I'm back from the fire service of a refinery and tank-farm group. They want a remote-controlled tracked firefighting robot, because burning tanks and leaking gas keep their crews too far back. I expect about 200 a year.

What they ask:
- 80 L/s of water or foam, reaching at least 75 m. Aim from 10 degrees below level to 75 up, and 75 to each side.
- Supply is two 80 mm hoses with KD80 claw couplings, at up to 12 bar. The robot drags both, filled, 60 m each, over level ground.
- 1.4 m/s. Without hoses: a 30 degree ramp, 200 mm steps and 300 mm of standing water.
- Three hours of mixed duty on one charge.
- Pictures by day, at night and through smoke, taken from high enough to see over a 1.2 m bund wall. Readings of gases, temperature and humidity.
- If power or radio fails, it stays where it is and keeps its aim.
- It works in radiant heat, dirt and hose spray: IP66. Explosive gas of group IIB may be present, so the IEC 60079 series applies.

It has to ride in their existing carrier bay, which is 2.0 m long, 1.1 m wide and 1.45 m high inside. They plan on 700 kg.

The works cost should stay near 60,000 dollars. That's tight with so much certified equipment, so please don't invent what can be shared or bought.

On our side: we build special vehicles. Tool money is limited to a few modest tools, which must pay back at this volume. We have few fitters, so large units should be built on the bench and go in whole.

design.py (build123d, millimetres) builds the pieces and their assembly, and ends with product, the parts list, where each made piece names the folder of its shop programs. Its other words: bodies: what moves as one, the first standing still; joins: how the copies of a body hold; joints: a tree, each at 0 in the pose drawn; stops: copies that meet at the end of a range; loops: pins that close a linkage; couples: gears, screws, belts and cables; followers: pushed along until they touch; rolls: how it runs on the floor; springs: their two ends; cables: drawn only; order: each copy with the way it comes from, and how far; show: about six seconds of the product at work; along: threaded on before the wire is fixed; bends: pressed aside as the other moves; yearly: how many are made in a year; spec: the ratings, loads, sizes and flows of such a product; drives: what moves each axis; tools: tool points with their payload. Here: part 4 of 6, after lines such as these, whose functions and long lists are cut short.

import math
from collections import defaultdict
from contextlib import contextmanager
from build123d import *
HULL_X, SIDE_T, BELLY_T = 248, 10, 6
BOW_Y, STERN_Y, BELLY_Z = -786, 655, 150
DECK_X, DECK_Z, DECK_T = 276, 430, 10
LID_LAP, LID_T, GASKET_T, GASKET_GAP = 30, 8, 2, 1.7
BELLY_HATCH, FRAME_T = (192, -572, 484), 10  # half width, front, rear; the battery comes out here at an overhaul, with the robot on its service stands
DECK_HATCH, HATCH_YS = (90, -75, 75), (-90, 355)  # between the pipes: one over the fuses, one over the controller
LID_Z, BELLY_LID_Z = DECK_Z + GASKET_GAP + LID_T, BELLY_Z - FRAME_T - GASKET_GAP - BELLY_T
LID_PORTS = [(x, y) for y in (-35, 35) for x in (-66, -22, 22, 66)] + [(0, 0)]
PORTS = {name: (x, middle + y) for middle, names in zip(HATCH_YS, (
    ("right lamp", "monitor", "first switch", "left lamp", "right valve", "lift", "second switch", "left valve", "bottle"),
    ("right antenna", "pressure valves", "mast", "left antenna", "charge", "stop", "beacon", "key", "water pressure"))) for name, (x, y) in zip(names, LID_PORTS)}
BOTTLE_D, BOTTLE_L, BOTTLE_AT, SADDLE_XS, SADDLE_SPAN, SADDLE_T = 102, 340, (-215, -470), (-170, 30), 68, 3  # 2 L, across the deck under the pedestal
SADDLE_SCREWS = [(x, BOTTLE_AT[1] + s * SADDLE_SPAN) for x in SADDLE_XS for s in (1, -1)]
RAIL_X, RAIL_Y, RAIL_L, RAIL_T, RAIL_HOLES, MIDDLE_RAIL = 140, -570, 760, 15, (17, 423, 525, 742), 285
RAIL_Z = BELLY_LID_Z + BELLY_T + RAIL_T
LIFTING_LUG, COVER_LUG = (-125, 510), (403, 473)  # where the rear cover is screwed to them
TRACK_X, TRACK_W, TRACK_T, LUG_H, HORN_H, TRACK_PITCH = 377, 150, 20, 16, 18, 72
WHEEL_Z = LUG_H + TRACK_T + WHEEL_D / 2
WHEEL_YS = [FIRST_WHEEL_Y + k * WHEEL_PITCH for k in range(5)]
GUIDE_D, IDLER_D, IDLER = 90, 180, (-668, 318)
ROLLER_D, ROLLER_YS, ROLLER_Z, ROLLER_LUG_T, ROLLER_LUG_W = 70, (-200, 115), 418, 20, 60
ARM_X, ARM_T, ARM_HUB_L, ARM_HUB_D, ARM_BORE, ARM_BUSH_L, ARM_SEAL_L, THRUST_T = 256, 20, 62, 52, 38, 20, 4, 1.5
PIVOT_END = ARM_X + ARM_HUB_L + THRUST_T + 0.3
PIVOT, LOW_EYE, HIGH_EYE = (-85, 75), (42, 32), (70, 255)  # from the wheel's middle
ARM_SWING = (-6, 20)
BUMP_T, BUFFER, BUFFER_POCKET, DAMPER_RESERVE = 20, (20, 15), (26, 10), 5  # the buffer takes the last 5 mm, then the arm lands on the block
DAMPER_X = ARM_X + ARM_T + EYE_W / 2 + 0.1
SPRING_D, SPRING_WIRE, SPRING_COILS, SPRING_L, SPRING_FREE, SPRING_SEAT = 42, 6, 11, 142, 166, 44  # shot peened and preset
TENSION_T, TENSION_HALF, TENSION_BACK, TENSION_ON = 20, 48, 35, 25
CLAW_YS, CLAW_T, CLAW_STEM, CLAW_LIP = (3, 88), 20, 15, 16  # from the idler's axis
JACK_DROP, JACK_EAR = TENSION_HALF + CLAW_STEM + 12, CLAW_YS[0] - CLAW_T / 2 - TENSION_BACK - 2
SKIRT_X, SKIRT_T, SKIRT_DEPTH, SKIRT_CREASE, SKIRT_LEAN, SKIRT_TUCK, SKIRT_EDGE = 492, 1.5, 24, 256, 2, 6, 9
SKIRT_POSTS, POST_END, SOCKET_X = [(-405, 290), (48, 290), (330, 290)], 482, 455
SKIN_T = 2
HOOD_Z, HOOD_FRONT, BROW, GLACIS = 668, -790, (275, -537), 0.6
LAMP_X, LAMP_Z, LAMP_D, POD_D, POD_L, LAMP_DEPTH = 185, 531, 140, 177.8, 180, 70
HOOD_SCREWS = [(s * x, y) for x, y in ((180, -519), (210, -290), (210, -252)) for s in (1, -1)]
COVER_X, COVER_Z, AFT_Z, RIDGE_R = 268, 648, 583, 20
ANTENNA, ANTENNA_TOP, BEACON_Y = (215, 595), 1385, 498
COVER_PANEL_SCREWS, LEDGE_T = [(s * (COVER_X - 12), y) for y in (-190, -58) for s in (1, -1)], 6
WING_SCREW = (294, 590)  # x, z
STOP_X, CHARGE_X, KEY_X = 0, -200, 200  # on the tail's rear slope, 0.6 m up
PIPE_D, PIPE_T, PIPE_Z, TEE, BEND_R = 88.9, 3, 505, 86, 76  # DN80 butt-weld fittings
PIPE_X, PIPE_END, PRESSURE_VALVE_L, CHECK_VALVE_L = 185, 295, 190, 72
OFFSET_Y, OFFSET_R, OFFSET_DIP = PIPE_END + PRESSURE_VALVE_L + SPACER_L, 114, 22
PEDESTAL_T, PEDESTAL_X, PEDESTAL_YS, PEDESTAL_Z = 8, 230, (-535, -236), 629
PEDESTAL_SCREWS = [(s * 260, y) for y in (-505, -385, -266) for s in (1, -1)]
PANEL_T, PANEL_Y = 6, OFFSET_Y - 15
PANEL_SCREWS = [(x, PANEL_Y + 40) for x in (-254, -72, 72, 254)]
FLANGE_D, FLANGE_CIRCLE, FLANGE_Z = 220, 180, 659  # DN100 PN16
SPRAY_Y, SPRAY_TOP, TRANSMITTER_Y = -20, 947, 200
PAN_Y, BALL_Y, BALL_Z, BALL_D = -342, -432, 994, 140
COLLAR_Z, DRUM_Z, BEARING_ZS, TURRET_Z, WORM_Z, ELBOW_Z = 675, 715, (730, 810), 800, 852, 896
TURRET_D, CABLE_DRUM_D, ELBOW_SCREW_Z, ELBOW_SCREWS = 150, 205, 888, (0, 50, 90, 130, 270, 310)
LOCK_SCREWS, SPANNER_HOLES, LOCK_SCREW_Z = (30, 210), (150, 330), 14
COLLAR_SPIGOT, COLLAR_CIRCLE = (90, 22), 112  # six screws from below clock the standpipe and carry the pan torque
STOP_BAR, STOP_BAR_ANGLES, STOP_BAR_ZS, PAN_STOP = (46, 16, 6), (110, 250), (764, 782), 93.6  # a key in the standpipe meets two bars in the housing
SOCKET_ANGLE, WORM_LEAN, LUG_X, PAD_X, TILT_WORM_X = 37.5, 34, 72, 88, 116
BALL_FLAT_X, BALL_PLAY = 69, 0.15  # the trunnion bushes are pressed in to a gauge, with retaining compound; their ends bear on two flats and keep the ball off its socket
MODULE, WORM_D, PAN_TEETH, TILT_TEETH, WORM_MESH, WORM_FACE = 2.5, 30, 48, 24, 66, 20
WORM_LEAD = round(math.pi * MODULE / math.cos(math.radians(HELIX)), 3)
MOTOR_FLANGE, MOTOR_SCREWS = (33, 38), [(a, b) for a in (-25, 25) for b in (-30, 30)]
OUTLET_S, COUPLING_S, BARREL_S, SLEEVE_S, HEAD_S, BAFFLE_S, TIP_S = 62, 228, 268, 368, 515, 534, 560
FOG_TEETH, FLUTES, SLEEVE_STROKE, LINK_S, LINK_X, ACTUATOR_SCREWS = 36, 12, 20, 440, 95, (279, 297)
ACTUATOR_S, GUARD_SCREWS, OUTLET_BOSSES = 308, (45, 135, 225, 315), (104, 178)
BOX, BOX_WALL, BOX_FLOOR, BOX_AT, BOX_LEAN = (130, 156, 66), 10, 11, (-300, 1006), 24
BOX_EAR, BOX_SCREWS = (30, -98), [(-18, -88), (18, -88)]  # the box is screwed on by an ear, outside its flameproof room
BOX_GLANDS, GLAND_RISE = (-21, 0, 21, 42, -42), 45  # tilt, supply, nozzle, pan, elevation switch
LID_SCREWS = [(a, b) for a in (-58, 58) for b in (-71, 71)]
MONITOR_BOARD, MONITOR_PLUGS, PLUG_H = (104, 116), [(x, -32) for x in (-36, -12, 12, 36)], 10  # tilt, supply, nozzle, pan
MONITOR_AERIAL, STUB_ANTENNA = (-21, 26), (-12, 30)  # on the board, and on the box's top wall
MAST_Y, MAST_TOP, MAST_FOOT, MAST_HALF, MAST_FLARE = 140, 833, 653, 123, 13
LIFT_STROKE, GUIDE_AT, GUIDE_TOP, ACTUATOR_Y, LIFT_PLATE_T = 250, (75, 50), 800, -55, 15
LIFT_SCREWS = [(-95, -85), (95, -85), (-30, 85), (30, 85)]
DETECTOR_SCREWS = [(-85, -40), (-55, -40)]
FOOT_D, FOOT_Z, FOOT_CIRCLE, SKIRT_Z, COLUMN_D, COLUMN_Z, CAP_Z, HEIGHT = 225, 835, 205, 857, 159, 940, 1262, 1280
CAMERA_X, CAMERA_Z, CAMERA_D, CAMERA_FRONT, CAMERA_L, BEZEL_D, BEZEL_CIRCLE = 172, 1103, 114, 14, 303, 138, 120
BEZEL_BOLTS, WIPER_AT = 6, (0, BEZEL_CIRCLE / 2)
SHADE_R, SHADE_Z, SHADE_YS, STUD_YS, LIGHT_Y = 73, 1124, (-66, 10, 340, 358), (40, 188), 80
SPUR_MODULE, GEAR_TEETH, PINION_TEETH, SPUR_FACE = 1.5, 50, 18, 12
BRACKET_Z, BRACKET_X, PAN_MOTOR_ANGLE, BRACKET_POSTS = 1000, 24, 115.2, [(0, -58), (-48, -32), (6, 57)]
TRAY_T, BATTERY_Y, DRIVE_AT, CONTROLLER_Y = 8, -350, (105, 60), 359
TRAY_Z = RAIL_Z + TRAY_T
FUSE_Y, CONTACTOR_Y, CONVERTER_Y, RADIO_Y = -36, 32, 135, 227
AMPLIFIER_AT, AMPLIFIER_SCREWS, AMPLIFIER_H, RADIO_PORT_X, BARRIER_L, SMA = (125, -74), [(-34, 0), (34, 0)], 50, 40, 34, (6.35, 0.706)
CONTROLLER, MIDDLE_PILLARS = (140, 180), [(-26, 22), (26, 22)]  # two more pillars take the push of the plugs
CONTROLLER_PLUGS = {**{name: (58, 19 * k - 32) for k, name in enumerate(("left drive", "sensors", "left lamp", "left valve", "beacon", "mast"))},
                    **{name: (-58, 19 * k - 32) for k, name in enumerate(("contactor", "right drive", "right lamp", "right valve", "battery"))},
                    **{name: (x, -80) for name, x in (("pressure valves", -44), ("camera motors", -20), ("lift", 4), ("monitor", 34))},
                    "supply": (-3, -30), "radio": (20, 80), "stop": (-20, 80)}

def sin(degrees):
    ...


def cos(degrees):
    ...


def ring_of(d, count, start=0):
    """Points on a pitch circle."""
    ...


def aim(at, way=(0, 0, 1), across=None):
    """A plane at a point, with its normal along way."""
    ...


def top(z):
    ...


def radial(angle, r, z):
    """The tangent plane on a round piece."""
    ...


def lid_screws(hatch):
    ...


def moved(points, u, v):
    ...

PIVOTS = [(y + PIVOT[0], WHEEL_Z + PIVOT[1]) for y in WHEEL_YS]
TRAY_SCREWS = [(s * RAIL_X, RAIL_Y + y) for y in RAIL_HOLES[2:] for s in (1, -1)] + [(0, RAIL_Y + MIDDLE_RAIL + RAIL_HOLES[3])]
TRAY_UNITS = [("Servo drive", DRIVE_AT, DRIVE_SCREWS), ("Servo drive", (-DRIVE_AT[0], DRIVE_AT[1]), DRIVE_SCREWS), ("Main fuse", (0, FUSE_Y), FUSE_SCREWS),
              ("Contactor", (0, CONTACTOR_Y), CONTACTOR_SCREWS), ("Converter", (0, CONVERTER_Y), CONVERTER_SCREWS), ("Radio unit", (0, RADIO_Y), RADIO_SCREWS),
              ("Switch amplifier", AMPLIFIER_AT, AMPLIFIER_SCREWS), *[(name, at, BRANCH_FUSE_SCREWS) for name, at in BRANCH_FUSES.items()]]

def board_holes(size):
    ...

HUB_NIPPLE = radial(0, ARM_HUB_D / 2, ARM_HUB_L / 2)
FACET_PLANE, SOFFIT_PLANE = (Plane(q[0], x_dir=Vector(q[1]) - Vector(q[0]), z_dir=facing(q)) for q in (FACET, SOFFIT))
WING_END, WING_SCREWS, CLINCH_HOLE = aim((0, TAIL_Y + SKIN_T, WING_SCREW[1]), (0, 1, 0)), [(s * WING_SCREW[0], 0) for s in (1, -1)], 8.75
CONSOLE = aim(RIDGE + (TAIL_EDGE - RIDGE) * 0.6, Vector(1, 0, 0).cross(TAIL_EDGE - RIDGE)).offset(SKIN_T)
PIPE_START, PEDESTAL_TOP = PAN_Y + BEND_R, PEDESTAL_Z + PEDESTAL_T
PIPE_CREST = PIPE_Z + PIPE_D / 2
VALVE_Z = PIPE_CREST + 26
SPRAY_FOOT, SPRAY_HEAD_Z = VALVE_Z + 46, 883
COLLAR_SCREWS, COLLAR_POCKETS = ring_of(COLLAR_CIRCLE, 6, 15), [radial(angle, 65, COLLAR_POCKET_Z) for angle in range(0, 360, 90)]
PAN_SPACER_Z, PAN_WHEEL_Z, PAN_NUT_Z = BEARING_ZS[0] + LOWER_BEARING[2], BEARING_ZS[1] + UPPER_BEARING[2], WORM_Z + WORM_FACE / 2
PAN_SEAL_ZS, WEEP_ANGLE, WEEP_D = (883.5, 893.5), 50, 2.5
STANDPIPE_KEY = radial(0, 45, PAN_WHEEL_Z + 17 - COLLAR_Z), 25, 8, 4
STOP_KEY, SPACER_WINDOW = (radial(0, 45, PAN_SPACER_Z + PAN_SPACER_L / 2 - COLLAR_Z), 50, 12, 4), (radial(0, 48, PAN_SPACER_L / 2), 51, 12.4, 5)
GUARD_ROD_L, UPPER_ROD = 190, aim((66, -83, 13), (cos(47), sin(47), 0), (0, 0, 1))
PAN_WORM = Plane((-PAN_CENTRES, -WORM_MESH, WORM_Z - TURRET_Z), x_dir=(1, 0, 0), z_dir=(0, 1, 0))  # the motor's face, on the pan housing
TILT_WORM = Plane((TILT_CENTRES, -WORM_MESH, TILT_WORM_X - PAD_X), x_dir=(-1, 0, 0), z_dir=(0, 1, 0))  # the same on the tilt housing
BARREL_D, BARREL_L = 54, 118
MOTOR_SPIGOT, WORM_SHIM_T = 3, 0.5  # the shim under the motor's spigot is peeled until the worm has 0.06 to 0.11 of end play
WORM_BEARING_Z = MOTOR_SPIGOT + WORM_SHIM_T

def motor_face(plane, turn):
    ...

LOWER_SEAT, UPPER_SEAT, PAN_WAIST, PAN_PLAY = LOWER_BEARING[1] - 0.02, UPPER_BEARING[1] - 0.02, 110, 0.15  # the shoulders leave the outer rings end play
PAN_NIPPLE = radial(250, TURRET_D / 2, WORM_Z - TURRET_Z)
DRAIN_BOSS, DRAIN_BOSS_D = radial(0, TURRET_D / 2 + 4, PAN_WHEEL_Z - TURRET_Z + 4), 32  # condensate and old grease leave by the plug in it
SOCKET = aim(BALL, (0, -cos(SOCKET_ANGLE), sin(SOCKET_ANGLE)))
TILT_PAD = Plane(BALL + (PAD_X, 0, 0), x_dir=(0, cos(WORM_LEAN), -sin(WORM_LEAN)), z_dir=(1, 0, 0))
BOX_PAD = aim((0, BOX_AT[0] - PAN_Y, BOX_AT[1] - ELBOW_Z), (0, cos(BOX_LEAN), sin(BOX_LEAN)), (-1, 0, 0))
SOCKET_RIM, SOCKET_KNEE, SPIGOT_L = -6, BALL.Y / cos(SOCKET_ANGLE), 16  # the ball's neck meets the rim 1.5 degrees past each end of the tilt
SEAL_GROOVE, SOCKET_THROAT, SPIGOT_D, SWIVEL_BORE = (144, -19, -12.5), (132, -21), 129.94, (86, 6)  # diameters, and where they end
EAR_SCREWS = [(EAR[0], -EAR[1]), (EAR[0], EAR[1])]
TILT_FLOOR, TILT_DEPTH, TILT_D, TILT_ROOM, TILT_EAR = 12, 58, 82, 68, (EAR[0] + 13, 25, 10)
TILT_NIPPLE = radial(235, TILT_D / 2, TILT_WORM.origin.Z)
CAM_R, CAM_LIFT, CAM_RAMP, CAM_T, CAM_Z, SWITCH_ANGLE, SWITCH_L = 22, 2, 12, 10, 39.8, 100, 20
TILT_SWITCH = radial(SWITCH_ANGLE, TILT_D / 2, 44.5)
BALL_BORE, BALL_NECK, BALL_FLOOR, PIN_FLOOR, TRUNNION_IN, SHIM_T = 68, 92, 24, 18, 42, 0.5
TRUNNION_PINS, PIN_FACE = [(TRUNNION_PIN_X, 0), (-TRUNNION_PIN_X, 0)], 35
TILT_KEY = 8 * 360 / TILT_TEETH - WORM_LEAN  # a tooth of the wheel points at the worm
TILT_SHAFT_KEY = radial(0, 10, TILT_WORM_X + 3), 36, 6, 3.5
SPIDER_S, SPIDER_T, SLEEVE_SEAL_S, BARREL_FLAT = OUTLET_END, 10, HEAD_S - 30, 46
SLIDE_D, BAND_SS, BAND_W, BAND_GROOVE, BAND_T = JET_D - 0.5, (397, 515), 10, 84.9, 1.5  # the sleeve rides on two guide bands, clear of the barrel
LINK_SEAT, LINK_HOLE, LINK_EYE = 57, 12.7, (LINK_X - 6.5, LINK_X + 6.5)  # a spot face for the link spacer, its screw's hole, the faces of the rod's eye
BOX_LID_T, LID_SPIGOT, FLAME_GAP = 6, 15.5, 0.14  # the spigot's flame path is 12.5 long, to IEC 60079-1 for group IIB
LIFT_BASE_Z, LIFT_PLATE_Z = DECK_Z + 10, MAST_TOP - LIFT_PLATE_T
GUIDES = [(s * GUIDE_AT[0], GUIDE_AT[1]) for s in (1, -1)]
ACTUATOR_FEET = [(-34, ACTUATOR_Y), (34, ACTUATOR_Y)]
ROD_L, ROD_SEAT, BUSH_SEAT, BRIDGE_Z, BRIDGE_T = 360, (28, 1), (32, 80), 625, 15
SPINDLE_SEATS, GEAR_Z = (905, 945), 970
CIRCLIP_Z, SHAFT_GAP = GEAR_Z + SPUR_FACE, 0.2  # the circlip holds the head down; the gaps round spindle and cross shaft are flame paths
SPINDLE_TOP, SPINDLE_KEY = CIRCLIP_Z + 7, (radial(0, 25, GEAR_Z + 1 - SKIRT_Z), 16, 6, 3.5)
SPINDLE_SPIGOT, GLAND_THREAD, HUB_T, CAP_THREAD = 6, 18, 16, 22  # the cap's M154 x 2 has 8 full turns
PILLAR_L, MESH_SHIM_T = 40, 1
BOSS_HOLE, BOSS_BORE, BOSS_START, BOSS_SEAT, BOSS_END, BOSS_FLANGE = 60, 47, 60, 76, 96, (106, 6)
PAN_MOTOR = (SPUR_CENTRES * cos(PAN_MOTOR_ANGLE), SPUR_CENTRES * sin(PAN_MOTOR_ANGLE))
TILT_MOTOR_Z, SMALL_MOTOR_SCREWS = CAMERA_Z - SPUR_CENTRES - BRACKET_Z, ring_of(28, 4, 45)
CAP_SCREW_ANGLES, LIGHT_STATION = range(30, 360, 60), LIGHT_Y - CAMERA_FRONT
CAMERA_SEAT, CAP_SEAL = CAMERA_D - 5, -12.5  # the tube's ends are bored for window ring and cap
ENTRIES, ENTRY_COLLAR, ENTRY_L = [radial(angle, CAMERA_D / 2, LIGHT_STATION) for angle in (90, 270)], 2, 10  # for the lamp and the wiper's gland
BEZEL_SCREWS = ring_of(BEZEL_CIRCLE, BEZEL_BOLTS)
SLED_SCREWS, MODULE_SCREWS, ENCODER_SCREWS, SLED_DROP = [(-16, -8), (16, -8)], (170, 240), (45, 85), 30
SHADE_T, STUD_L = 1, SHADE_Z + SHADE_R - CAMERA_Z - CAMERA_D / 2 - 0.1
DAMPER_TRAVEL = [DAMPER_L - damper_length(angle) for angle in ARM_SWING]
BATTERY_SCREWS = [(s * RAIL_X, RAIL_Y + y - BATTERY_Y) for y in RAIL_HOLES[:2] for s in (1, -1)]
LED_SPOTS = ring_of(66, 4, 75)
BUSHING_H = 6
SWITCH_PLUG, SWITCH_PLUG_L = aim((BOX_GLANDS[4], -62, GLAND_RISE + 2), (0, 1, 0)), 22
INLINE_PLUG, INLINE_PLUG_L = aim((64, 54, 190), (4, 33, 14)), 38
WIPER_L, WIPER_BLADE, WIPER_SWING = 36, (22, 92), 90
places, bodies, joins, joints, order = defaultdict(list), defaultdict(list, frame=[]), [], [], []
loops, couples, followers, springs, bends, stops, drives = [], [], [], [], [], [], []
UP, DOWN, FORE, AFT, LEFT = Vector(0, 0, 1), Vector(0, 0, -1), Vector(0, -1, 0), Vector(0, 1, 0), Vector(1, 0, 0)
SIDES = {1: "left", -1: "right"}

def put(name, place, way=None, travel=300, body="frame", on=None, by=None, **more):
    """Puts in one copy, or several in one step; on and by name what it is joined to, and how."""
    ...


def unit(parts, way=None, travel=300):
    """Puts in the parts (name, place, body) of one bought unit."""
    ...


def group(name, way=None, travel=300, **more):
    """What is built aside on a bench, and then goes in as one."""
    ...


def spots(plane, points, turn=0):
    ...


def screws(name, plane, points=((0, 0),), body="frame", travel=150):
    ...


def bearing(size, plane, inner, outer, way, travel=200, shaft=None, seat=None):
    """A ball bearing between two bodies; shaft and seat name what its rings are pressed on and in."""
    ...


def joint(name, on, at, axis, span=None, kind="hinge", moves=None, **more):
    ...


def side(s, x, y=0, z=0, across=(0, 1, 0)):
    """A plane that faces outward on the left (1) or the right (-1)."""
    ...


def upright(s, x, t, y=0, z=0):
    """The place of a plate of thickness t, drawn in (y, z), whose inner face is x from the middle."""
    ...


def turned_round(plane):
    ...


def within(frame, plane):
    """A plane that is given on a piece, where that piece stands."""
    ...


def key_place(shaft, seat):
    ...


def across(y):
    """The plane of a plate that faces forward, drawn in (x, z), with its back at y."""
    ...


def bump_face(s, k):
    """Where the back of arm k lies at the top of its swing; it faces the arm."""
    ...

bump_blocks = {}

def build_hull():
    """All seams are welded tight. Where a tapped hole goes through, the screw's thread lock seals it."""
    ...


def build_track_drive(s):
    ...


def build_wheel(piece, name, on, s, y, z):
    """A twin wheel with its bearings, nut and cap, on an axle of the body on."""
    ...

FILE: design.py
def build_suspension(s, k):
    y, out, tag = WHEEL_YS[k], LEFT * s, f"{SIDES[s]} {{}} {k + 1}".format
    arm, tube, rod = tag("arm"), tag("damper"), tag("damper rod")
    low, high = (Vector(s * DAMPER_X, y + dy, WHEEL_Z + dz) for dy, dz in (LOW_EYE, HIGH_EYE))
    strut, collar = aim(low, high - low, (1, 0, 0)), aim(low, high - low, (s, 0, 0)).offset(SPRING_SEAT + SPRING_L)
    pivot = lambda x: side(s, ARM_X + x, *PIVOTS[k], (0, 0, 1))
    buffer, = screws("Bump buffer", bump_face(s, k).offset(-BUFFER_POCKET[1]), travel=60)
    put("Thrust washer", pivot(-THRUST_T), out)
    with group(arm, out):
        lever = put("Wheel arm" if s > 0 else "Right wheel arm", upright(s, ARM_X, ARM_T, y, WHEEL_Z), body=arm)
        put("Wheel axle", side(s, ARM_X, y, WHEEL_Z), out, body=arm, on=lever, by="weld")
        hub = put("Arm hub", pivot(0), out, body=arm, on=lever, by="weld")
        for name, depth, length in (("Arm bush", ARM_SEAL_L + 0.5, ARM_BUSH_L), ("Arm seal", 0.3, ARM_SEAL_L)):
            put(name, pivot(depth), -out, body=arm, on=hub, by="press")
            put(name, pivot(ARM_HUB_L - depth - length), out, body=arm, on=hub, by="press")
        screws("Grease nipple", within(pivot(0), HUB_NIPPLE), body=arm)
    put("Thrust washer", pivot(ARM_HUB_L + 0.15), out)
    if k:
        put("Large washer M16", side(s, PIVOT_END, *PIVOTS[k]), out)
        put("Axle nut M16, thread lock", side(s, PIVOT_END + 3, *PIVOTS[k]), out)
    with group(tube, out):
        damper = unit([("Damper body", strut, tube), ("Damper rod", strut, rod)])
        spring = put("Suspension spring", strut.offset(SPRING_SEAT), strut.z_dir, body=tube)
        put("Spring collar", collar, strut.z_dir, body=tube)
        screws("Set screw M4x6, thread lock", within(collar, radial(0, 20, 5)), body=tube)
    screws("Shoulder screw", side(s, ARM_X + ARM_T, high.Y, high.Z), travel=250)
    screws("Shoulder screw", side(s, ARM_X + ARM_T, low.Y, low.Z), body=arm, travel=250)
    joint(arm, "frame", (s * (ARM_X + ARM_HUB_L / 2), *PIVOTS[k]), LEFT, ARM_SWING, holds_by="load")  # the robot's weight holds it against its spring
    joint(tube, "frame", high, LEFT)
    joint(rod, tube, low, strut.z_dir, [round(v, 2) for v in DAMPER_TRAVEL], "slide")
    loops.append({"between": [rod, arm], "at": list(low), "axis": list(LEFT)})
    springs.append({"copy": spring, "from": [rod, list(strut.offset(SPRING_SEAT).origin)], "to": [tube, list(strut.offset(SPRING_SEAT + SPRING_L).origin)]})
    bends.append([buffer, lever])
    stops.extend({"joint": arm, "at": angle, "between": pair} for angle, pair in zip(ARM_SWING, (damper, [lever, bump_blocks[s][k]])))


def build_tensioner(s):
    with group(f"{SIDES[s]} tensioner", FORE):
        slider = put("Tension plate", upright(s, HULL_X, TENSION_T, *IDLER))
        put("Idler axle", side(s, HULL_X, *IDLER), LEFT * s, on=slider, by="weld")
    jack = aim((s * (HULL_X + TENSION_T / 2), IDLER[0] + JACK_EAR + 90, IDLER[1] - JACK_DROP), AFT, (0, 0, 1))
    put("Screw M12x90, thread lock", jack, [AFT * 60, LEFT * s * 300])  # it is run home once the track is on


def build_running_gear(s, drum):
    name, out = SIDES[s], LEFT * s
    put("Guide spacer", side(s, PIVOT_END, *PIVOTS[0]), out)
    idler = build_wheel("Idler", f"{name} idler", "frame", s, *IDLER)
    wheels = {f"{name} idler": idler, f"{name} guide wheel": build_wheel("Guide wheel", f"{name} guide wheel", "frame", s, *PIVOTS[0])}
    for k, y in enumerate(WHEEL_YS, 1):
        wheels[f"{name} wheel {k}"] = build_wheel("Road wheel", f"{name} wheel {k}", f"{name} arm {k}", s, y, WHEEL_Z)
    for k, y in enumerate(ROLLER_YS, 1):
        wheels[f"{name} roller {k}"] = build_wheel("Return roller", f"{name} roller {k}", "frame", s, y, ROLLER_Z)
    track = put("Track", side(1, s * TRACK_X), in_place="wound")  # an endless band, levered on while the idler is drawn back
    screws("Set screw M8x16, thread lock", side(s, HULL_X + TENSION_T + 16, *IDLER), [(CLAW_YS[1], way * (TENSION_HALF - CLAW_LIP / 2)) for way in (1, -1)], travel=250)
    couples.extend({"follows": joint_name, "drive": f"{name} track", "between": [wheel, drum], "belt": track} for joint_name, wheel in wheels.items())


def build_board(name, size, floor, body, travel):
    put("Pillar M3x10", spots(floor, board_holes(size)), floor.z_dir, travel, body)
    put(name, floor.offset(10), floor.z_dir, travel, body)
    screws("Screw M3x6, thread lock", floor.offset(11.6), board_holes(size), body, travel)


def build_electrics():
    with group("power pack", DOWN, 400):
        lid = put("Belly lid", top(BELLY_LID_Z))
        put("Rail", [Pos(x, RAIL_Y + dy, RAIL_Z - RAIL_T) for x, dy in ((RAIL_X, 0), (-RAIL_X, 0), (0, MIDDLE_RAIL))], UP, on=lid, by="weld")
        put("Belly gasket", top(BELLY_Z - FRAME_T - (GASKET_GAP + GASKET_T) / 2), UP)
        put("Battery", Pos(0, BATTERY_Y, RAIL_Z), UP)
        screws("Screw M8x16, thread lock", top(RAIL_Z + 5), moved(BATTERY_SCREWS, 0, BATTERY_Y), travel=300)
        with group("tray", UP):
            put("Tray", top(RAIL_Z))
            for name, at, points in TRAY_UNITS:
                put(name, Pos(*at, TRAY_Z), UP)
                screws("Screw M5x12, thread lock", top(TRAY_Z + 5), moved(points, *at))
            screws("Antenna barrier", top(TRAY_Z + 40), [(s * RADIO_PORT_X, RADIO_Y) for s in SIDES])
            build_board("Controller board", CONTROLLER, aim((0, CONTROLLER_Y, TRAY_Z)), "frame", 150)
        screws("Screw M8x20, thread lock", top(TRAY_Z), TRAY_SCREWS, travel=300)
    put("Bolt M8x16, thread lock", [aim((*q, BELLY_LID_Z), DOWN) for q in lid_screws(BELLY_HATCH)], DOWN, 150)
    for k, y in enumerate(HATCH_YS, 1):  # motors and sockets are plugged in through these hatches, once the pack is bolted up
        put("Deck gasket", Pos(0, y, DECK_Z + (GASKET_GAP - GASKET_T) / 2), UP)
        with group(f"deck lid {k}", UP):
            put("Deck lid", Pos(0, y, LID_Z - LID_T))
            for name, at in PORTS.items():
                if at in moved(LID_PORTS, 0, y):
                    screws(f"{connector(name)} socket" if connector(name) else "Pressure switch", top(LID_Z), [at])
        screws("Screw M8x20, thread lock", top(LID_Z), moved(lid_screws(DECK_HATCH), 0, y))


BOTTLE = side(1, *BOTTLE_AT, DECK_Z + BOTTLE_D / 2)


def build_gas_store():
    """It lies outside the hull, so that its burst disc vents to the open, and is topped up in place."""
    with group("gas store", UP):
        bottle = put("Nitrogen bottle", BOTTLE)
        screws("Regulator", BOTTLE.offset(BOTTLE_L))
    put("Bottle saddle", [Pos(x, BOTTLE_AT[1], DECK_Z) for x in SADDLE_XS], UP, on=bottle, by="clamp")
    screws("Button screw M8x12, thread lock", top(DECK_Z + SADDLE_T), SADDLE_SCREWS)


def connector(port):
    return None if "switch" in port else "Antenna" if "antenna" in port else "Power" if port == "charge" else "Signal"


def offset_bends(s):
    """The places of the two bends that set an inlet off its pipe."""
    way = Vector(-s * cos(OFFSET_DIP), 0, -sin(OFFSET_DIP))
    start = Vector(s * PIPE_X, OFFSET_Y, PIPE_Z)
    end = start + (AFT * sin(45) + way * (1 - cos(45))) * 2 * OFFSET_R
    return [Plane(at, x_dir=along, z_dir=AFT.cross(way)) for at, along in ((start, AFT), (end, FORE))]


INLETS = {s: offset_bends(s)[1].origin + AFT * CHECK_VALVE_L for s in SIDES}


def build_waterway():
    """Pipe threads go together with thread sealant."""
    with group("pipe frame", UP, 400):
        tee = put("Pipe tee", Pos(0, PAN_Y, PIPE_Z))
        spacers = {s: put("Pipe spacer", side(s, TEE, PAN_Y, PIPE_Z), LEFT * s, on=tee, by="weld") for s in SIDES}
        bends = [put("Pipe bend", Pos(s * (PIPE_X - BEND_R), PAN_Y, PIPE_Z) * Rot(0, 90 - 90 * s, 0), LEFT * s, on=spacers[s], by="weld") for s in SIDES]
        pipes = [put("Feed pipe", aim((s * PIPE_X, PIPE_START, PIPE_Z), AFT, (0, 0, 1)), AFT, on=bend, by="weld") for s, bend in zip(SIDES, bends)]
        tails = {}
        for s, pipe in zip(SIDES, pipes):
            end = aim((s * PIPE_X, PIPE_END, PIPE_Z), AFT, (0, 0, 1))
            put("Spray boss", [Pos(s * PIPE_X, y, PIPE_CREST) for y in (SPRAY_Y, TRANSMITTER_Y)], UP, on=pipe, by="weld")
            valve = put("Pressure valve", end, AFT, on=pipe, by="weld")
            tails[s] = put("Pipe spacer", end.offset(PRESSURE_VALVE_L), AFT, on=valve, by="weld")
        put("Rear panel", Pos(), AFT, on=list(tails.values()), by="weld")
        for s, last in tails.items():
            for place in offset_bends(s):
                last = put("Offset bend", place, AFT, on=last, by="weld")
            put("Check valve", aim(INLETS[s], AFT, (0, 0, 1)).offset(-CHECK_VALVE_L), AFT, on=last, by="weld")
        with group("pedestal", UP, 400):
            pedestal = put("Pedestal", Pos())
            riser = put("Riser flange", Pos(0, PAN_Y, PIPE_Z + TEE), UP, on=pedestal, by="weld")
            put("Hood post", spots(top(PEDESTAL_TOP), HOOD_SCREWS), UP, on=pedestal, by="weld")
        joins.append([riser, tee, "weld"])
    put("Washer M10", spots(top(DECK_Z + PEDESTAL_T), PEDESTAL_SCREWS), UP)
    put("Thick washer M10", spots(top(DECK_Z + PANEL_T), PANEL_SCREWS), UP)
    screws("Screw M10x20, thread lock", top(DECK_Z + PEDESTAL_T + 2), PEDESTAL_SCREWS + PANEL_SCREWS, travel=300)
    put("Spray valve", [Pos(s * PIPE_X, SPRAY_Y, VALVE_Z) for s in SIDES], UP)
    put("Pressure transmitter", [Pos(s * PIPE_X, TRANSMITTER_Y, VALVE_Z) for s in SIDES], UP)
    put("Hose coupling", [aim(at, AFT, (1, 0, 0)) for at in INLETS.values()], AFT)


def mast(z):
    return aim((0, MAST_Y, z))


def build_lift_base():
    with group("lift base", UP, 500):
        base = put("Lift base", mast(DECK_Z))
        tubes = put("Guide tube", spots(mast(LIFT_BASE_Z), GUIDES), UP, on=base, by="weld")
        put("Guide bridge", mast(BRIDGE_Z), UP, on=tubes, by="weld")
        for tube, place in zip(tubes, spots(mast(GUIDE_TOP - BUSH_SEAT[1]), GUIDES)):
            put("Guide bush", place, UP, on=tube, by="press")
    put("Washer M8", spots(mast(LIFT_BASE_Z), LIFT_SCREWS), UP, 450)
    screws("Screw M8x20, thread lock", mast(LIFT_BASE_Z + 1.6), LIFT_SCREWS, travel=450)
    foot = Pos(0, MAST_Y + ACTUATOR_Y, LIFT_BASE_Z)
    actuator = unit([("Lift actuator", foot, "frame"), ("Lift actuator rod", foot, "lift")], UP, 450)
    screws("Screw M8x16, thread lock", mast(LIFT_BASE_Z + 8), ACTUATOR_FEET, travel=450)
    joint("lift", "frame", (0, MAST_Y + ACTUATOR_Y, GUIDE_TOP), UP, (0, LIFT_STROKE), "slide")
    stops.extend({"joint": "lift", "at": at, "between": actuator} for at in (0, LIFT_STROKE))
    drives.append({"joint": "lift", "by": actuator, "rated": 1000, "peak": 1500, "speed": 20, "brake": True})


def mirrored_place(plane):
    """Where a flat piece lies when it is turned over for the right side."""
    flip = lambda v: Vector(-v.X, v.Y, v.Z)
    return Plane(flip(plane.origin + plane.z_dir * SKIN_T), x_dir=flip(plane.x_dir), z_dir=-flip(plane.z_dir))


def build_rear_cover():
    """It goes on last and comes off first; its leads are long enough to be plugged in before it is pushed home."""
    for name, at in PORTS.items():
        if connector(name):
            put(f"{connector(name)} plug", Pos(*at, LID_Z), UP, 100)
    aft, feet = top(AFT_Z + SKIN_T), [ANTENNA, (-ANTENNA[0], ANTENNA[1])]
    with group("rear cover", AFT, 1100):
        roof = put("Cover top", Pos())
        for s in SIDES:
            wall = put("Cover side", upright(s, COVER_X, SKIN_T), LEFT * s, on=roof, by="weld")
            put("Panel ledge", spots(top(COVER_Z - LEDGE_T), [q for q in COVER_PANEL_SCREWS if q[0] * s > 0], 90 - 90 * s), UP, on=wall, by="weld")
            put("Wing tab", aim(WING_END.origin + (s * WING_SCREW[0], 2 + 2 * s, 0), FORE * s, (s, 0, 0)), LEFT * s, on=wall, by="weld")
        unit([(f"Beacon {part}", Pos(0, BEACON_Y, AFT_Z + SKIN_T), "frame") for part in ("base", "lens", "guard")], UP)
        screws("Button screw M6x10, thread lock", aim((0, BEACON_Y, AFT_Z), DOWN), [(40, 0), (-40, 0)], travel=250)
        put("Antenna", spots(aft, feet), UP)
        put("Thin nut M12, thread lock", [aim((*q, AFT_Z), DOWN) for q in feet], DOWN)
        for name, x in (("Stop button", STOP_X), ("Charge socket", CHARGE_X), ("Master switch", KEY_X)):
            screws(name, CONSOLE, [(x, 0)])
            screws("Ring nut M22", turned_round(CONSOLE).offset(SKIN_T), [(x, 0)])
    for s in SIDES:
        put("Button screw M8x12, thread lock", [side(s, COVER_X + SKIN_T, *q) for q in (LIFTING_LUG, COVER_LUG)], LEFT * s)
    screws("Screw M6x12, stainless, thread lock", WING_END.offset(4), WING_SCREWS, travel=400)
    put("Cover panel", Pos(), [UP * 60, FORE * 40, LEFT * -700])
    screws("Button screw M6x10, thread lock", top(COVER_Z + SKIN_T), COVER_PANEL_SCREWS)


def build_hood():
    with group("hood", UP, 500):
        roof = put("Hood top", Pos())
        put("Clinch nut M6", spots(turned_round(WING_END).offset(SKIN_T), WING_SCREWS), FORE, 100, on=roof, by="press")
        pods = []
        for s in SIDES:
            with group(f"{SIDES[s]} lamp pod", FORE):
                pods.append(put("Lamp pod", aim((s * LAMP_X, HOOD_FRONT, LAMP_Z), AFT)))
                put("Lamp plate", aim((s * LAMP_X, HOOD_FRONT + LAMP_DEPTH, LAMP_Z), AFT), AFT, on=pods[-1], by="weld")
            joins.append([pods[-1], roof, "weld"])
        front = put("Hood front", across(HOOD_FRONT), FORE, on=[roof, *pods], by="weld")
        for s, name in SIDES.items():
            place = (lambda plane: plane) if s > 0 else mirrored_place
            wall = put(f"{name.title()} cheek", Pos(), LEFT * s, on=roof, by="weld")
            put("Hood facet", place(FACET_PLANE), UP, on=[roof, wall], by="weld")
            apron = put("Hood apron", upright(s, DECK_X - SKIN_T, SKIN_T), DOWN, on=front, by="weld")
            put("Hood soffit", place(SOFFIT_PLANE), DOWN, on=[wall, apron], by="weld")
        for s in SIDES:
            lamp = aim((s * LAMP_X, HOOD_FRONT - SKIN_T, LAMP_Z), FORE)
            put("Grommet 16x3", aim((s * (LAMP_X - 50), HOOD_FRONT + LAMP_DEPTH, LAMP_Z), AFT), FORE, on=f"Lamp plate-{1 if s > 0 else 2}", by="snap")
            unit([("Headlight", lamp, "frame"), ("Headlight glass", lamp, "frame"), *[("Headlight LED", q, "frame") for q in spots(lamp.offset(-10), LED_SPOTS)]], FORE)
            put("Axle nut M10, thread lock", aim((s * LAMP_X, HOOD_FRONT + LAMP_DEPTH + 3, LAMP_Z), AFT), [(0, 200, 0), (0, 0, -300)])
    screws("Screw M6x12, stainless, thread lock", top(HOOD_Z + SKIN_T), HOOD_SCREWS)
    put("Spray pipe", [Pos(s * PIPE_X, SPRAY_Y, SPRAY_FOOT) for s in SIDES], UP, 500)
    put("Spray head", [Pos(s * PIPE_X, SPRAY_Y, SPRAY_HEAD_Z) for s in SIDES], UP)  # turned so that three of its five slots face forward; the thread sealant locks it


def pan(z):
    return aim((0, PAN_Y, z))


NOZZLE = aim((0, BALL_Y, BALL_Z), FORE, (1, 0, 0))


def build_worm_drive(name, housing, plane, turn, wheel, ratio):
    """12 N m at 50 rpm on a self-locking worm that passes 40 % of it. The hand wheel turns the motor's absolute encoder too, so the angle is never lost."""
    worm, back, rated = f"{name} worm", -plane.z_dir, round(12 * 0.4 * abs(ratio))
    screw = put("Worm", plane, back, 250, worm, lead=WORM_LEAD, at=list(plane.origin))
    bearing(7004, plane.offset(WORM_BEARING_Z), worm, "turret", back, shaft=screw)
    put("Worm shim", plane.offset(MOTOR_SPIGOT), back, 150, "turret")
    motor = unit([("Gearmotor", motor_face(plane, turn), "turret"), ("Gearmotor rotor", plane, worm)], back, 150)
    screws("Screw M5x16, thread lock", turned_round(motor_face(plane, turn)).offset(6), MOTOR_SCREWS, "turret", 200)
    put("Worm seal", plane.offset(BARREL_L - 5), plane.z_dir, 150, "turret", on=housing, by="press")
    knob = put("Hand wheel", plane, plane.z_dir, 150, worm)
    put("Pin 4x24", within(plane, radial(0, -12, 174)), -plane.x_dir, 100, worm, on=knob, by="press")
    joint(worm, "turret", plane.offset(WORM_MESH).origin, plane.z_dir)
    couples.append({"follows": worm, "drive": name, "ratio": ratio, "between": [screw, wheel]})
    drives.append({"joint": name, "by": motor, "rated": rated, "peak": round(1.6 * rated), "speed": 50 * 6 / abs(ratio)})

def build_monitor():
    """It goes in whole, over studs; their nuts go on from the side, under the cable drum."""
    studs = ring_of(FLANGE_CIRCLE, 8, 22.5)
    screws("Stud M16x50", pan(PEDESTAL_TOP + 1), studs)
    put("Flange gasket", pan(FLANGE_Z - 1.85), UP)
    with group("monitor", UP, 500):
        build_monitor_unit()
    for x, y in studs:
        put("Axle nut M16, thread lock", Pos(x, PAN_Y + y, COLLAR_Z), [UP * 15, Vector(x, y) * 3])


def build_monitor_unit():
    """The large threads go together with thread lock. A shim brings the outlet's ribs level; the barrel's flat is milled where it is scribed at a trial fit."""
    pan_worm = within(pan(TURRET_Z), PAN_WORM)
    standpipe = put("Standpipe", pan(COLLAR_Z))
    put("O-ring 80x2", pan(COLLAR_Z + COLLAR_SPIGOT[1] + 0.8), DOWN)
    put("Monitor flange", pan(FLANGE_Z), DOWN)
    put("Screw M8x25, thread lock", [aim((x, PAN_Y + y, FLANGE_Z + 8.5), DOWN) for x, y in COLLAR_SCREWS], DOWN, 150)
    for angle in LOCK_SCREWS:
        screws("Set screw M8x20, thread lock", within(pan(COLLAR_Z), radial(angle, 64.95, LOCK_SCREW_Z)))
    drum = put("Cable drum", pan(DRUM_Z), UP)
    screws("Screw M5x12, thread lock", pan(DRUM_Z + 5), ring_of(116, 4, 45), travel=250)
    put("Guard rod", aim((-CABLE_DRUM_D / 2 - 2, PAN_Y + 16, DRUM_Z + 12), FORE), FORE, on=drum, by="glue")
    bearing(61818, pan(BEARING_ZS[0]), "frame", "turret", UP, 250, "Standpipe-1", "Pan housing-1")
    put("Bearing spacer", pan(PAN_SPACER_Z), UP)
    stop = put("Stop key", key_place(pan(COLLAR_Z), STOP_KEY), [LEFT * 20, UP * 200], on=standpipe, by="glue")
    with group("pan housing", UP):
        housing = put("Pan housing", pan(TURRET_Z), body="turret")
        bearing(7002, pan_worm.offset(102), "pan worm", "turret", FORE, 250)
        cover = put("Drum lid", pan(TURRET_Z - 9), DOWN, body="turret")
        screws("Screw M4x16, thread lock", aim((0, PAN_Y, TURRET_Z - 9), DOWN), ring_of(140, 3, 270), "turret")
        rod = within(pan(TURRET_Z - 9), UPPER_ROD)
        put("Guard rod", rod, rod.z_dir, body="turret", on=cover, by="glue")
        for angle, end in zip(STOP_BAR_ANGLES, (-PAN_STOP, PAN_STOP)):
            wall, heights = within(pan(0), radial(angle, 65, 0)), [(z, 0) for z in STOP_BAR_ZS]
            seat = within(pan(0), radial(angle, math.sqrt(PAN_WAIST**2 - STOP_BAR[1] ** 2) / 2 - STOP_BAR[2], sum(STOP_BAR_ZS) / 2))
            stops.append({"joint": "pan", "at": end, "between": [put("Stop bar", seat, DOWN, body="turret"), stop]})
            screws("Washer M8", wall, heights, "turret")
            screws("Button screw M8x18, thread lock", wall.offset(1.6), heights, "turret")
        screws("Grease nipple", within(pan(TURRET_Z), PAN_NIPPLE), body="turret")
        screws("Drain plug", within(pan(TURRET_Z), DRAIN_BOSS), body="turret")
    bearing(61918, pan(BEARING_ZS[1]), "frame", "turret", UP, 200, "Standpipe-1", "Pan housing-1")
    put("Key 8x7x25", key_place(pan(COLLAR_Z), STANDPIPE_KEY), [(8, 0, 0), (0, 0, 200)])
    wheel = put("Pan worm wheel", pan(PAN_WHEEL_Z), UP)
    put("Lock nut KM17", pan(PAN_NUT_Z), UP)
    for z in PAN_SEAL_ZS:
        put("O-ring 74x3.5", pan(z), UP)
    elbow, pad = pan(ELBOW_Z), within(pan(ELBOW_Z), TILT_PAD)
    socket, shaft = within(elbow, SOCKET), side(1, 0, BALL_Y, BALL_Z, (0, cos(TILT_KEY), sin(TILT_KEY)))
    with group("elbow", UP):
        body = put("Elbow", elbow, body="turret")
        put("Seal sleeve", elbow.offset(-SPIGOT_L), DOWN, body="turret", on=body, by="press")
    for angle in ELBOW_SCREWS:
        screws("Weep screw" if angle == WEEP_ANGLE else "Button screw M6x20, thread lock", within(pan(0), radial(angle, TURRET_D / 2, ELBOW_SCREW_Z)), body="turret")
    build_worm_drive("pan", housing, pan_worm, False, wheel, -PAN_TEETH)
    for s in SIDES:
        put("Trunnion bush", side(s, BALL_FLAT_X + BALL_PLAY, BALL_Y, BALL_Z), LEFT * s, body="turret", on=body, by="press")
    put("O-ring 135x5", socket.offset(sum(SEAL_GROOVE[1:]) / 2), socket.z_dir, body="turret", on=body, by="snap")
    ball = put("Ball", NOZZLE, socket.z_dir, body="barrel")
    put("Trunnion", side(-1, 0, BALL_Y, BALL_Z), -LEFT, body="barrel")
    tilt_worm = within(pad, TILT_WORM)
    with group("tilt housing", LEFT):
        housing = put("Tilt housing", pad, body="turret")
        bearing(7002, tilt_worm.offset(102), "tilt worm", "turret", -tilt_worm.z_dir, 250)
        screws("Grease nipple", within(pad, TILT_NIPPLE), body="turret")
    screws("Screw M8x25, thread lock", pad.offset(10), EAR_SCREWS, "turret")
    with group("tilt shaft", LEFT):
        put("Tilt shaft", shaft, body="barrel")
        put("Key 6x6x36", key_place(shaft, TILT_SHAFT_KEY), shaft.x_dir, body="barrel")
        wheel = put("Tilt worm wheel", shaft.offset(PAD_X + TILT_FLOOR + 0.2), LEFT, body="barrel")
        cam = put("Tilt cam", shaft.offset(PAD_X + CAM_Z), LEFT, body="barrel")
    put("Dowel 8x50", spots(NOZZLE.offset(-15), TRUNNION_PINS), FORE, body="barrel", on=ball, by="press")
    with group("tilt cover", LEFT):
        cover = put("Tilt cover", pad.offset(TILT_DEPTH), body="turret", on=housing, by="press")
        put("Cover bush", pad.offset(TILT_DEPTH - 8), -LEFT, body="turret", on=cover, by="press")
    build_worm_drive("tilt", housing, tilt_worm, True, wheel, TILT_TEETH)
    seat = within(pad, TILT_SWITCH)
    _, plunger = unit([("Elevation switch", seat, "turret"), ("Switch plunger", seat, "switch plunger")], seat.z_dir, 100)
    joint("switch plunger", "turret", seat.origin, seat.z_dir, (-CAM_LIFT - 0.5, 0.5), "slide")
    followers.append({"joint": "switch plunger", "between": [plunger, cam], "toward": -1})
    box = within(elbow, BOX_PAD)
    put("Box bracket", box, box.z_dir, body="turret")
    case = put("Control box", box.offset(2), box.z_dir, body="turret")
    put("Washer M6", spots(box.offset(BOX_FLOOR + 2), BOX_SCREWS), box.z_dir, 150, "turret")
    screws("Screw M6x25, thread lock", box.offset(BOX_FLOOR + 3.6), BOX_SCREWS, "turret")
    build_board("Monitor board", MONITOR_BOARD, box.offset(BOX_FLOOR + 2), "turret", 150)
    put("Gland M12", spots(within(box, aim((0, -BOX[1] / 2, GLAND_RISE + 2), (0, -1, 0))), [(x, 0) for x in BOX_GLANDS]), [box.y_dir * -12, AFT * 200], body="turret")
    put("Switch plug", within(box, SWITCH_PLUG), box.z_dir, 100, "turret", on=case, by="glue")
    aerial = within(box, aim((STUB_ANTENNA[0], BOX[1] / 2, STUB_ANTENNA[1] + 2), (0, 1, 0)))
    screws("Antenna bushing", aerial, body="turret")
    screws("Stub antenna", aerial.offset(BUSHING_H), body="turret")
    put("Control box gasket", box.offset(BOX[2] + 1.5), box.z_dir, 100, "turret")  # squeezed from 3 to 2
    put("Control box lid", box.offset(BOX[2] + 4), box.z_dir, 100, "turret")
    screws("Screw M5x20, thread lock", box.offset(BOX[2] + 4 + BOX_LID_T), LID_SCREWS, "turret", 100)
    put("Timing shim", NOZZLE.offset(OUTLET_S - SHIM_T), FORE, body="barrel")
    put("O-ring 85x2", NOZZLE.offset(OUTLET_S + 2), FORE, body="barrel", on=ball, by="snap")
    with group("outlet", FORE):
        outlet = put("Outlet", NOZZLE, body="barrel")
        put("Ball guard", NOZZLE, AFT, body="barrel")
        for angle in GUARD_SCREWS:
            screws("Screw M5x16, thread lock", within(NOZZLE, radial(angle, 69, OUTLET_S + 6)), body="barrel")
        put("O-ring 73x2", NOZZLE.offset(COUPLING_S + 2), FORE, body="barrel", on=outlet, by="snap")
    put("Nozzle coupling", NOZZLE, FORE, body="barrel")
    with group("spider", FORE):
        put("Spider", NOZZLE.offset(SPIDER_S), body="barrel")
        put("Baffle stem", NOZZLE, FORE, body="barrel")
        screws("Screw M8x20, stainless, thread lock", turned_round(NOZZLE.offset(SPIDER_S)), body="barrel")
    with group("nozzle barrel", FORE, 400):
        barrel = put("Nozzle barrel", NOZZLE, body="barrel")
        put("O-ring 73x2", NOZZLE.offset(BARREL_S - 2), AFT, body="barrel", on=barrel, by="snap")
    put("O-ring 82x3.5", NOZZLE.offset(SLEEVE_SEAL_S), FORE, body="barrel")
    put("Guide band", [NOZZLE.offset(s - BAND_W / 2) for s in BAND_SS], body="barrel", in_place="wound")  # a cut strip, laid round its groove
    put("Nozzle sleeve", NOZZLE, FORE, body="sleeve")
    put("Fog head", NOZZLE, FORE, body="sleeve")
    put("Baffle", NOZZLE.offset(BAFFLE_S), FORE, body="barrel")
    screws("Button screw M8x35, stainless, thread lock", NOZZLE.offset(BAFFLE_S + 19), body="barrel")
    put("Link spacer", within(NOZZLE, radial(0, LINK_SEAT, LINK_S)), LEFT, body="sleeve")
    actuator = unit([("Nozzle actuator", NOZZLE, "barrel"), ("Nozzle actuator rod", NOZZLE, "sleeve")], LEFT)
    put("Screw M5x12, thread lock", [within(NOZZLE, radial(0, BARREL_FLAT + 6, s)) for s in ACTUATOR_SCREWS], LEFT, body="barrel")
    put("Inline plug", within(NOZZLE, INLINE_PLUG), UP, body="barrel")
    link = within(NOZZLE, radial(0, LINK_EYE[1], LINK_S))
    put("Wedge washer M6", link, LEFT, body="sleeve")  # without this screw the sleeve can be worked by hand
    screws("Screw M6x55", link.offset(1.8), body="sleeve")
    joint("pan", "frame", pan(WORM_Z).origin, UP, (-90, 90), moves="turret")
    joint("tilt", "turret", NOZZLE.origin, -LEFT, (-15, 90), moves="barrel")  # it goes under FULL_FLOW_TILT only once both transmitters read the lower pressure
    joint("sleeve", "barrel", NOZZLE.offset(SLEEVE_SEAL_S).origin, FORE, (0, SLEEVE_STROKE), "slide")
    stops.extend({"joint": "sleeve", "at": at, "between": actuator} for at in (0, SLEEVE_STROKE))
    drives.append({"joint": "sleeve", "by": actuator, "rated": 600, "peak": 900, "speed": 5, "brake": True})


def build_camera_motor(name, face, teeth, ratio, speed):
    """A gearmotor on the bracket's face, with its pinion turned as the plane teeth."""
    rotor = f"{name} rotor"
    motor = unit([("Camera motor", face, "column"), ("Camera motor rotor", aim(face.origin, face.z_dir, teeth.x_dir), rotor)], -face.z_dir, 150)
    screws("Screw M3x8, thread lock", face.offset(3), SMALL_MOTOR_SCREWS, "column")
    pinion = put("Pinion", teeth, face.z_dir, body=rotor)
    screws("Set screw M4x6, thread lock", within(teeth, radial(0, 9, -5)), body=rotor)
    joint(rotor, "column", teeth.origin, UP if name == "camera pan" else LEFT)
    couples.append({"follows": rotor, "drive": name, "ratio": ratio, "between": [pinion, "Pan gear-1" if name == "camera pan" else "Tilt gear-1"]})
    drives.append({"joint": name, "by": motor, "rated": 7, "peak": 14, "speed": speed, "brake": True})


def build_camera_housing(s):
    """Its hub goes onto the cross shaft with sealant."""
    x, kind, body = s * CAMERA_X, "Thermal" if s > 0 else "Zoom", "cameras"
    tube, front = aim((x, CAMERA_FRONT, CAMERA_Z), AFT, (1, 0, 0)), aim((x, CAMERA_FRONT, CAMERA_Z), FORE, (1, 0, 0))
    hub, sled = side(s, 0, MAST_Y, CAMERA_Z, (0, 0, -1)), aim((x, CAMERA_FRONT + CAMERA_L - 16, CAMERA_Z))
    with group(f"{kind.lower()} camera", LEFT * s):
        shell = put(f"{kind} housing", tube, body=body)
        ring = put("Window ring", front, FORE, body=body, on=shell, by="weld")
        put("Camera hub", hub, LEFT * -s, body=body, on=shell, by="weld")
        put("Shade stud", [Pos(x, y, CAMERA_Z + CAMERA_D / 2) for y in STUD_YS], UP, body=body, on=shell, by="weld")
        if s < 0:
            for entry in ENTRIES:
                put("Entry boss", within(tube, entry), within(tube, entry).z_dir, body=body, on=shell, by="weld")
        put(f"{kind} window", front.offset(5.9), FORE, body=body, on=ring, by="glue")
        if s > 0:
            put("Window guard", front.offset(10.45), FORE, body=body, on=ring, by="glue")
            put("Bezel", front.offset(12), FORE, body=body)
            screws("Screw M5x20, thread lock", front.offset(22), BEZEL_SCREWS, body)
        else:
            put("Flush bezel", front.offset(12), FORE, body=body)
            screws("Screw M5x16, thread lock", front.offset(16.5), BEZEL_SCREWS, body)
            parked = spots(front.offset(22), [WIPER_AT], -90 - WIPER_SWING / 2)[0]
            wiper = unit([("Wiper motor", parked, body), ("Wiper arm", parked, "wiper"), ("Wiper blade", parked, "wiper")], FORE)
            joint("wiper", body, parked.position, FORE, (0, WIPER_SWING))
            drives.append({"joint": "wiper", "by": wiper[:2], "rated": 0.2, "peak": 0.4, "speed": 120})
            unit([(name, Pos(x, LIGHT_Y, CAMERA_Z - CAMERA_D / 2), body) for name in ("Infrared lamp", "Infrared lamp glass")], DOWN)
            put("Thin nut M12x1.5, thread lock", turned_round(within(tube, ENTRIES[0])).offset(ENTRY_L - ENTRY_COLLAR), [UP * 12, AFT * 400], body=body)
            screws("Gland M12", within(tube, ENTRIES[1]).offset(ENTRY_COLLAR), body=body)
        with group(f"{kind.lower()} sled", AFT, 400):
            put("Housing cap", tube.offset(CAMERA_L), body=body)
            put("O-ring 106.4x1.5", tube.offset(CAMERA_L + CAP_SEAL), FORE, body=body)
            put("Camera sled", sled, FORE, body=body)
            screws("Screw M4x10, thread lock", aim(sled.origin + FORE * 2, FORE), SLED_SCREWS, body, 300)
            for name, stations in [(f"{kind} camera", MODULE_SCREWS)] + [("Video encoder", ENCODER_SCREWS)] * (s < 0):
                put(name, sled, UP, body=body)
                screws("Button screw M4x8, thread lock", aim(sled.origin + DOWN * (SLED_DROP + 2), DOWN), [(0, y) for y in stations], body)
        for angle in CAP_SCREW_ANGLES:
            screws("Button screw M4x8, thread lock", within(tube, radial(angle, CAMERA_D / 2, CAMERA_L - 8)), body=body)
        put("Sunshade", Pos(x, 0, SHADE_Z), UP, body=body)
        screws("Screw M4x10, thread lock", top(SHADE_Z + SHADE_R + SHADE_T), [(x, y) for y in STUD_YS], body)
    put("Set screw M6x16, thread lock", within(hub, radial(0, 28.5, BOSS_END + 12)), [DOWN * 30, FORE * 400], body=body)


def build_mast():
    with group("lift carriage", UP, 500):
        put("Lift plate", mast(LIFT_PLATE_Z), body="lift")
        put("Guide rod", spots(mast(LIFT_PLATE_Z + ROD_SEAT[1] - ROD_L), GUIDES), DOWN, body="lift")
        put("Gas detector", Pos(sum(x for x, _ in DETECTOR_SCREWS) / 2, MAST_Y + DETECTOR_SCREWS[0][1], LIFT_PLATE_Z), DOWN, body="lift")
        screws("Screw M8x20, thread lock", mast(MAST_TOP - 9), GUIDES, "lift")  # tightened once the rods stand in their bushes
        screws("Screw M5x12, thread lock", mast(MAST_TOP - 9), DETECTOR_SCREWS, "lift")
    screws("Screw M8x20, thread lock", mast(MAST_TOP - 9), [(0, ACTUATOR_Y)], "lift", 400)
    put("Detector box", mast(MAST_TOP), UP, 500, "lift")
    with group("camera head", UP, 500):
        build_camera_head()
    screws("Screw M8x35, thread lock", mast(SKIRT_Z), ring_of(FOOT_CIRCLE, 4, 45), "lift", 500)  # reached from above, between column and cameras


def build_camera_head():
    foot = put("Camera foot", mast(FOOT_Z), body="lift")
    put("Camera base", mast(SKIRT_Z), UP, body="lift", on=foot, by="weld")
    with group("spindle", UP):
        spindle = put("Spindle", mast(SKIRT_Z), body="lift")
        screws("Gland M20", turned_round(mast(SKIRT_Z - SPINDLE_SPIGOT)), body="lift")
    screws("Screw M6x25, thread lock", mast(SKIRT_Z + 10), ring_of(80, 4), "lift", 250)
    screws("Spare gland", within(mast(SKIRT_Z), radial(0, 92, 32)), body="lift")
    with group("column", UP, 500):
        column = put("Column", mast(COLUMN_Z), body="column")
        hub = put("Column hub", mast(COLUMN_Z), DOWN, body="column", on=column, by="weld")
        bosses = {s: put("Tilt boss", side(s, 0, MAST_Y, CAMERA_Z), LEFT * s, body="column", on=column, by="weld") for s in SIDES}
        for s, boss in bosses.items():
            put("Boss flange", side(s, COLUMN_D / 2, MAST_Y, CAMERA_Z), LEFT * s, body="column", on=boss, by="weld")
        bearing(6010, mast(SPINDLE_SEATS[0]), "lift", "column", DOWN, 200, spindle, hub)
        put("Column seal", mast(SPINDLE_SEATS[0] - 10), DOWN, body="column", on=hub, by="press")
    bearing(6010, mast(SPINDLE_SEATS[1]), "lift", "column", UP, 500, spindle, hub)
    put("Key 6x6x16", key_place(mast(SKIRT_Z), SPINDLE_KEY), [(8, 0, 0), (0, 0, 500)], body="lift")
    put("Pan gear", mast(GEAR_Z), UP, 500, "lift")
    put("Circlip 50", mast(CIRCLIP_Z + 0.1), UP, 500, "lift", on=spindle, by="snap")
    unit([("Slip ring", mast(SPINDLE_TOP), "lift"), ("Slip ring rotor", mast(SPINDLE_TOP), "column")], UP, 500)
    screws("Button screw M4x10, thread lock", mast(SPINDLE_TOP + 3), ring_of(37, 3, 60), "lift", 500)
    put("Pillar M4x40", spots(mast(COLUMN_Z + HUB_T), BRACKET_POSTS), UP, 500, "column")
    # The shims set the tilt gears' centres: the heights of pinion and bosses are measured, and the shims peeled to suit, up to 1 either way in steps of 0.05.
    put("Mesh shim", spots(mast(COLUMN_Z + HUB_T + PILLAR_L), BRACKET_POSTS), UP, 500, "column")
    with group("camera drives", UP, 500):
        put("Motor bracket", mast(BRACKET_Z), body="column")
        x, y, turn = PAN_MOTOR[0], MAST_Y + PAN_MOTOR[1], PAN_MOTOR_ANGLE + 180 / PINION_TEETH
        build_camera_motor("camera pan", aim((x, y, BRACKET_Z), DOWN), aim((x, y, GEAR_Z + SPUR_FACE), DOWN, (cos(turn), sin(turn), 0)), GEAR_TEETH / PINION_TEETH, 40)
        z, turn = BRACKET_Z + TILT_MOTOR_Z, 180 / PINION_TEETH
        build_camera_motor("camera tilt", side(1, BRACKET_X, MAST_Y, z), side(-1, -BRACKET_X - 23, MAST_Y, z, (0, sin(turn), cos(turn))), GEAR_TEETH / PINION_TEETH, 30)
    screws("Screw M4x10, thread lock", mast(BRACKET_Z), BRACKET_POSTS, "column", 500)
    for s, boss in bosses.items():
        bearing(6005, side(s, BOSS_SEAT, MAST_Y, CAMERA_Z), "cameras", "column", LEFT * s)
        put("Camera seal", side(s, BOSS_END - 7, MAST_Y, CAMERA_Z), LEFT * s, body="column", on=boss, by="press")
    gear = side(1, BRACKET_X + 11, MAST_Y, CAMERA_Z, (0, 0, 1))
    put("Tilt gear", gear, UP, 400, "cameras")
    shaft = put("Cross shaft", side(1, 0, MAST_Y, CAMERA_Z, (0, 0, 1)), LEFT, 400, "cameras")
    screws("Set screw M6x10, thread lock", within(gear, radial(0, 22.5, -7)), body="cameras", travel=400)
    put("Cable sleeve 11", Pos(-10, MAST_Y, CAMERA_Z + 7), UP, body="cameras", on=shaft, by="press")
    with group("column cap", UP):
        cap = put("Column cap", mast(CAP_Z), body="column")
        put("O-ring 151x2", mast(CAP_Z - 2), DOWN, body="column", on=cap, by="snap")
    joint("camera pan", "lift", mast(SPINDLE_SEATS[1]).origin, UP, moves="column")
    # The controller raises the lift before a housing would meet a spray head, and tilts by 65 degrees at most while a sunshade passes the spare gland.
    joint("camera tilt", "column", (0, MAST_Y, CAMERA_Z), -LEFT, (-90, 90), moves="cameras")
    for s in SIDES:
        build_camera_housing(s)


def build_skirt(s):
    with group(f"{SIDES[s]} skirt", LEFT * s):
        skirt = put(f"{SIDES[s].title()} skirt", side(s, SKIRT_X - SKIRT_DEPTH, across=(0, s, 0)))
        sockets = [side(s, SOCKET_X, y, z, (0, 0, 1)) for y, z in SKIRT_POSTS]
        put("Skirt socket", sockets, LEFT * -s, on=skirt, by="weld")
    put("Set screw M8x10, thread lock", [within(socket, radial(0, 22.5, 6.5)) for socket in sockets], UP, 400)


build_hull()
for s in SIDES:
    build_tensioner(s)
    for k in range(len(WHEEL_YS)):
        build_suspension(s, k)
    build_running_gear(s, build_track_drive(s))
build_electrics()
build_gas_store()
build_lift_base()
build_waterway()
build_hood()
build_monitor()
build_mast()
build_rear_cover()
for s in SIDES:
    build_skirt(s)


# Rails
#   64 V, 300 A peak: battery, main fuse, contactor, both servo drives; 35 mm2 to the contactor, 16 mm2 to each drive.
#   64 V, 30 A for charging: socket, 40 A fuse, the battery's charge relay, which only the charger's pilot contacts close; 6 mm2.
#   24 V, 20 A: the isolated converter, behind its own 15 A fuse, supplies the controller board. Each lead that leaves the board has a fuse there.
#   24 V for drives, 16 A: from that rail through the stop relay on the board, to monitor, lift, camera motors, wiper and pressure valves.
#   3.3 V, 0.5 A: a step-down module on each board, for its logic, encoders and potentiometers.
# Drivers and inputs
#   The battery's control terminal feeds only the potted switch amplifier. Each of the hull's pressure switches lies on one of its intrinsically safe inputs (8 V, 8 mA).
#   The amplifier's two contacts and the master switch, in series, work the battery's output relay; with that open, all else in the hull is dead.
#   Stop button: in series with the coils of contactor and stop relay. It cuts every drive; the brakes close and the water drops to 6 bar.
#   Track motors, 80 A and 200 A peak: a servo drive each; cables for phases, brake, and encoder with thermistor.
#   Servo drives and battery management: CAN from the controller board. Radio unit: 24 V, RS-485, and single-pair Ethernet from the video encoder.
#   Headlights 1.7 A, spray valves 0.35 A, pressure valves 0.7 A, beacon 0.4 A, contactor coil 0.3 A: low-side switches on the controller board.
#   Lift actuator 2.5 A, with its own driver and potentiometer: drive rail and CAN. Obstacle sensors: 24 V and RS-485.
#   Pan and tilt motors 3.5 A, 5.6 A peak, with absolute encoders on SSI, nozzle actuator 0.8 A: three bridges on the monitor board, drive rail and CAN through the cable drum.
#   Elevation switch, 0.7 A: in series with the pressure valves' solenoids, by a plug in the control box and two cores of the monitor's cable.
#   Transmitters for the water (two) and the nitrogen bottle: 24 V and RS-485, with the obstacle sensors.
#   Whip antennas: each behind a barrier on the radio unit. Stub antenna: behind the barrier in its bushing, with a pigtail to the receiver on the monitor board.
#   Mast cable: 24 V for gas detector, cameras, video encoder and infrared lamp; the drive rail for camera motors and wiper, which have their own drivers; RS-485; Ethernet.
#   Both cameras feed the video encoder in the zoom housing, the thermal one through the cross shaft.
# Every lead leaves the hull by a keyed socket in a deck lid. Leads to lids and rear cover have service loops; they are drawn straight
cables = []


def cable(d, *route, finish="black rubber"):
    """A cable along corners, bent at 3.5 diameters. A body's name says what carries the corners after it."""
    body, corners = "frame", []
    for q in route:
        if isinstance(q, str):
            body = q
        else:
            corners.append((body, Vector(q)))
    runs = [b - a for (_, a), (_, b) in zip(corners, corners[1:])]
    wanted = [0, *(3.5 * d * math.tan(math.radians(a.get_angle(b) / 2)) for a, b in zip(runs, runs[1:])), 0]
    room = [min(1, run.length / max(a + b, 1e-6)) for run, a, b in zip(runs, wanted, wanted[1:])]
    reach = [0, *(v * min(a, b) for v, a, b in zip(wanted[1:], room, room[1:])), 0]
    through = []
    for k, run in enumerate(runs):
        way = run.normalized()
        for body, spot in ((corners[k][0], corners[k][1] + way * reach[k]), (corners[k + 1][0], corners[k + 1][1] - way * reach[k + 1])):
            if not through or (spot - Vector(through[-1][1])).length > 1:
                through.append([body, [round(v, 1) for v in spot], [round(v, 3) for v in way]])
    cables.append({"d": d, "finish": finish, "through": through})


def coil(y, r, start, steps, z0, z1):
    """Corners of a slack coil about an upright axis, 45 degrees a step."""
    return [(r * cos(start + 45 * k), y + r * sin(start + 45 * k), z0 + (z1 - z0) * k / steps) for k in range(steps + 1)]


def rise(at, z0, *heights):
    return [(*at, z) for z in (z0, *heights)]


def from_controller(plug, z):
    x, y = CONTROLLER_PLUGS[plug]
    return rise((x, CONTROLLER_Y + y), TRAY_Z + 11.6 + PLUG_H, z)
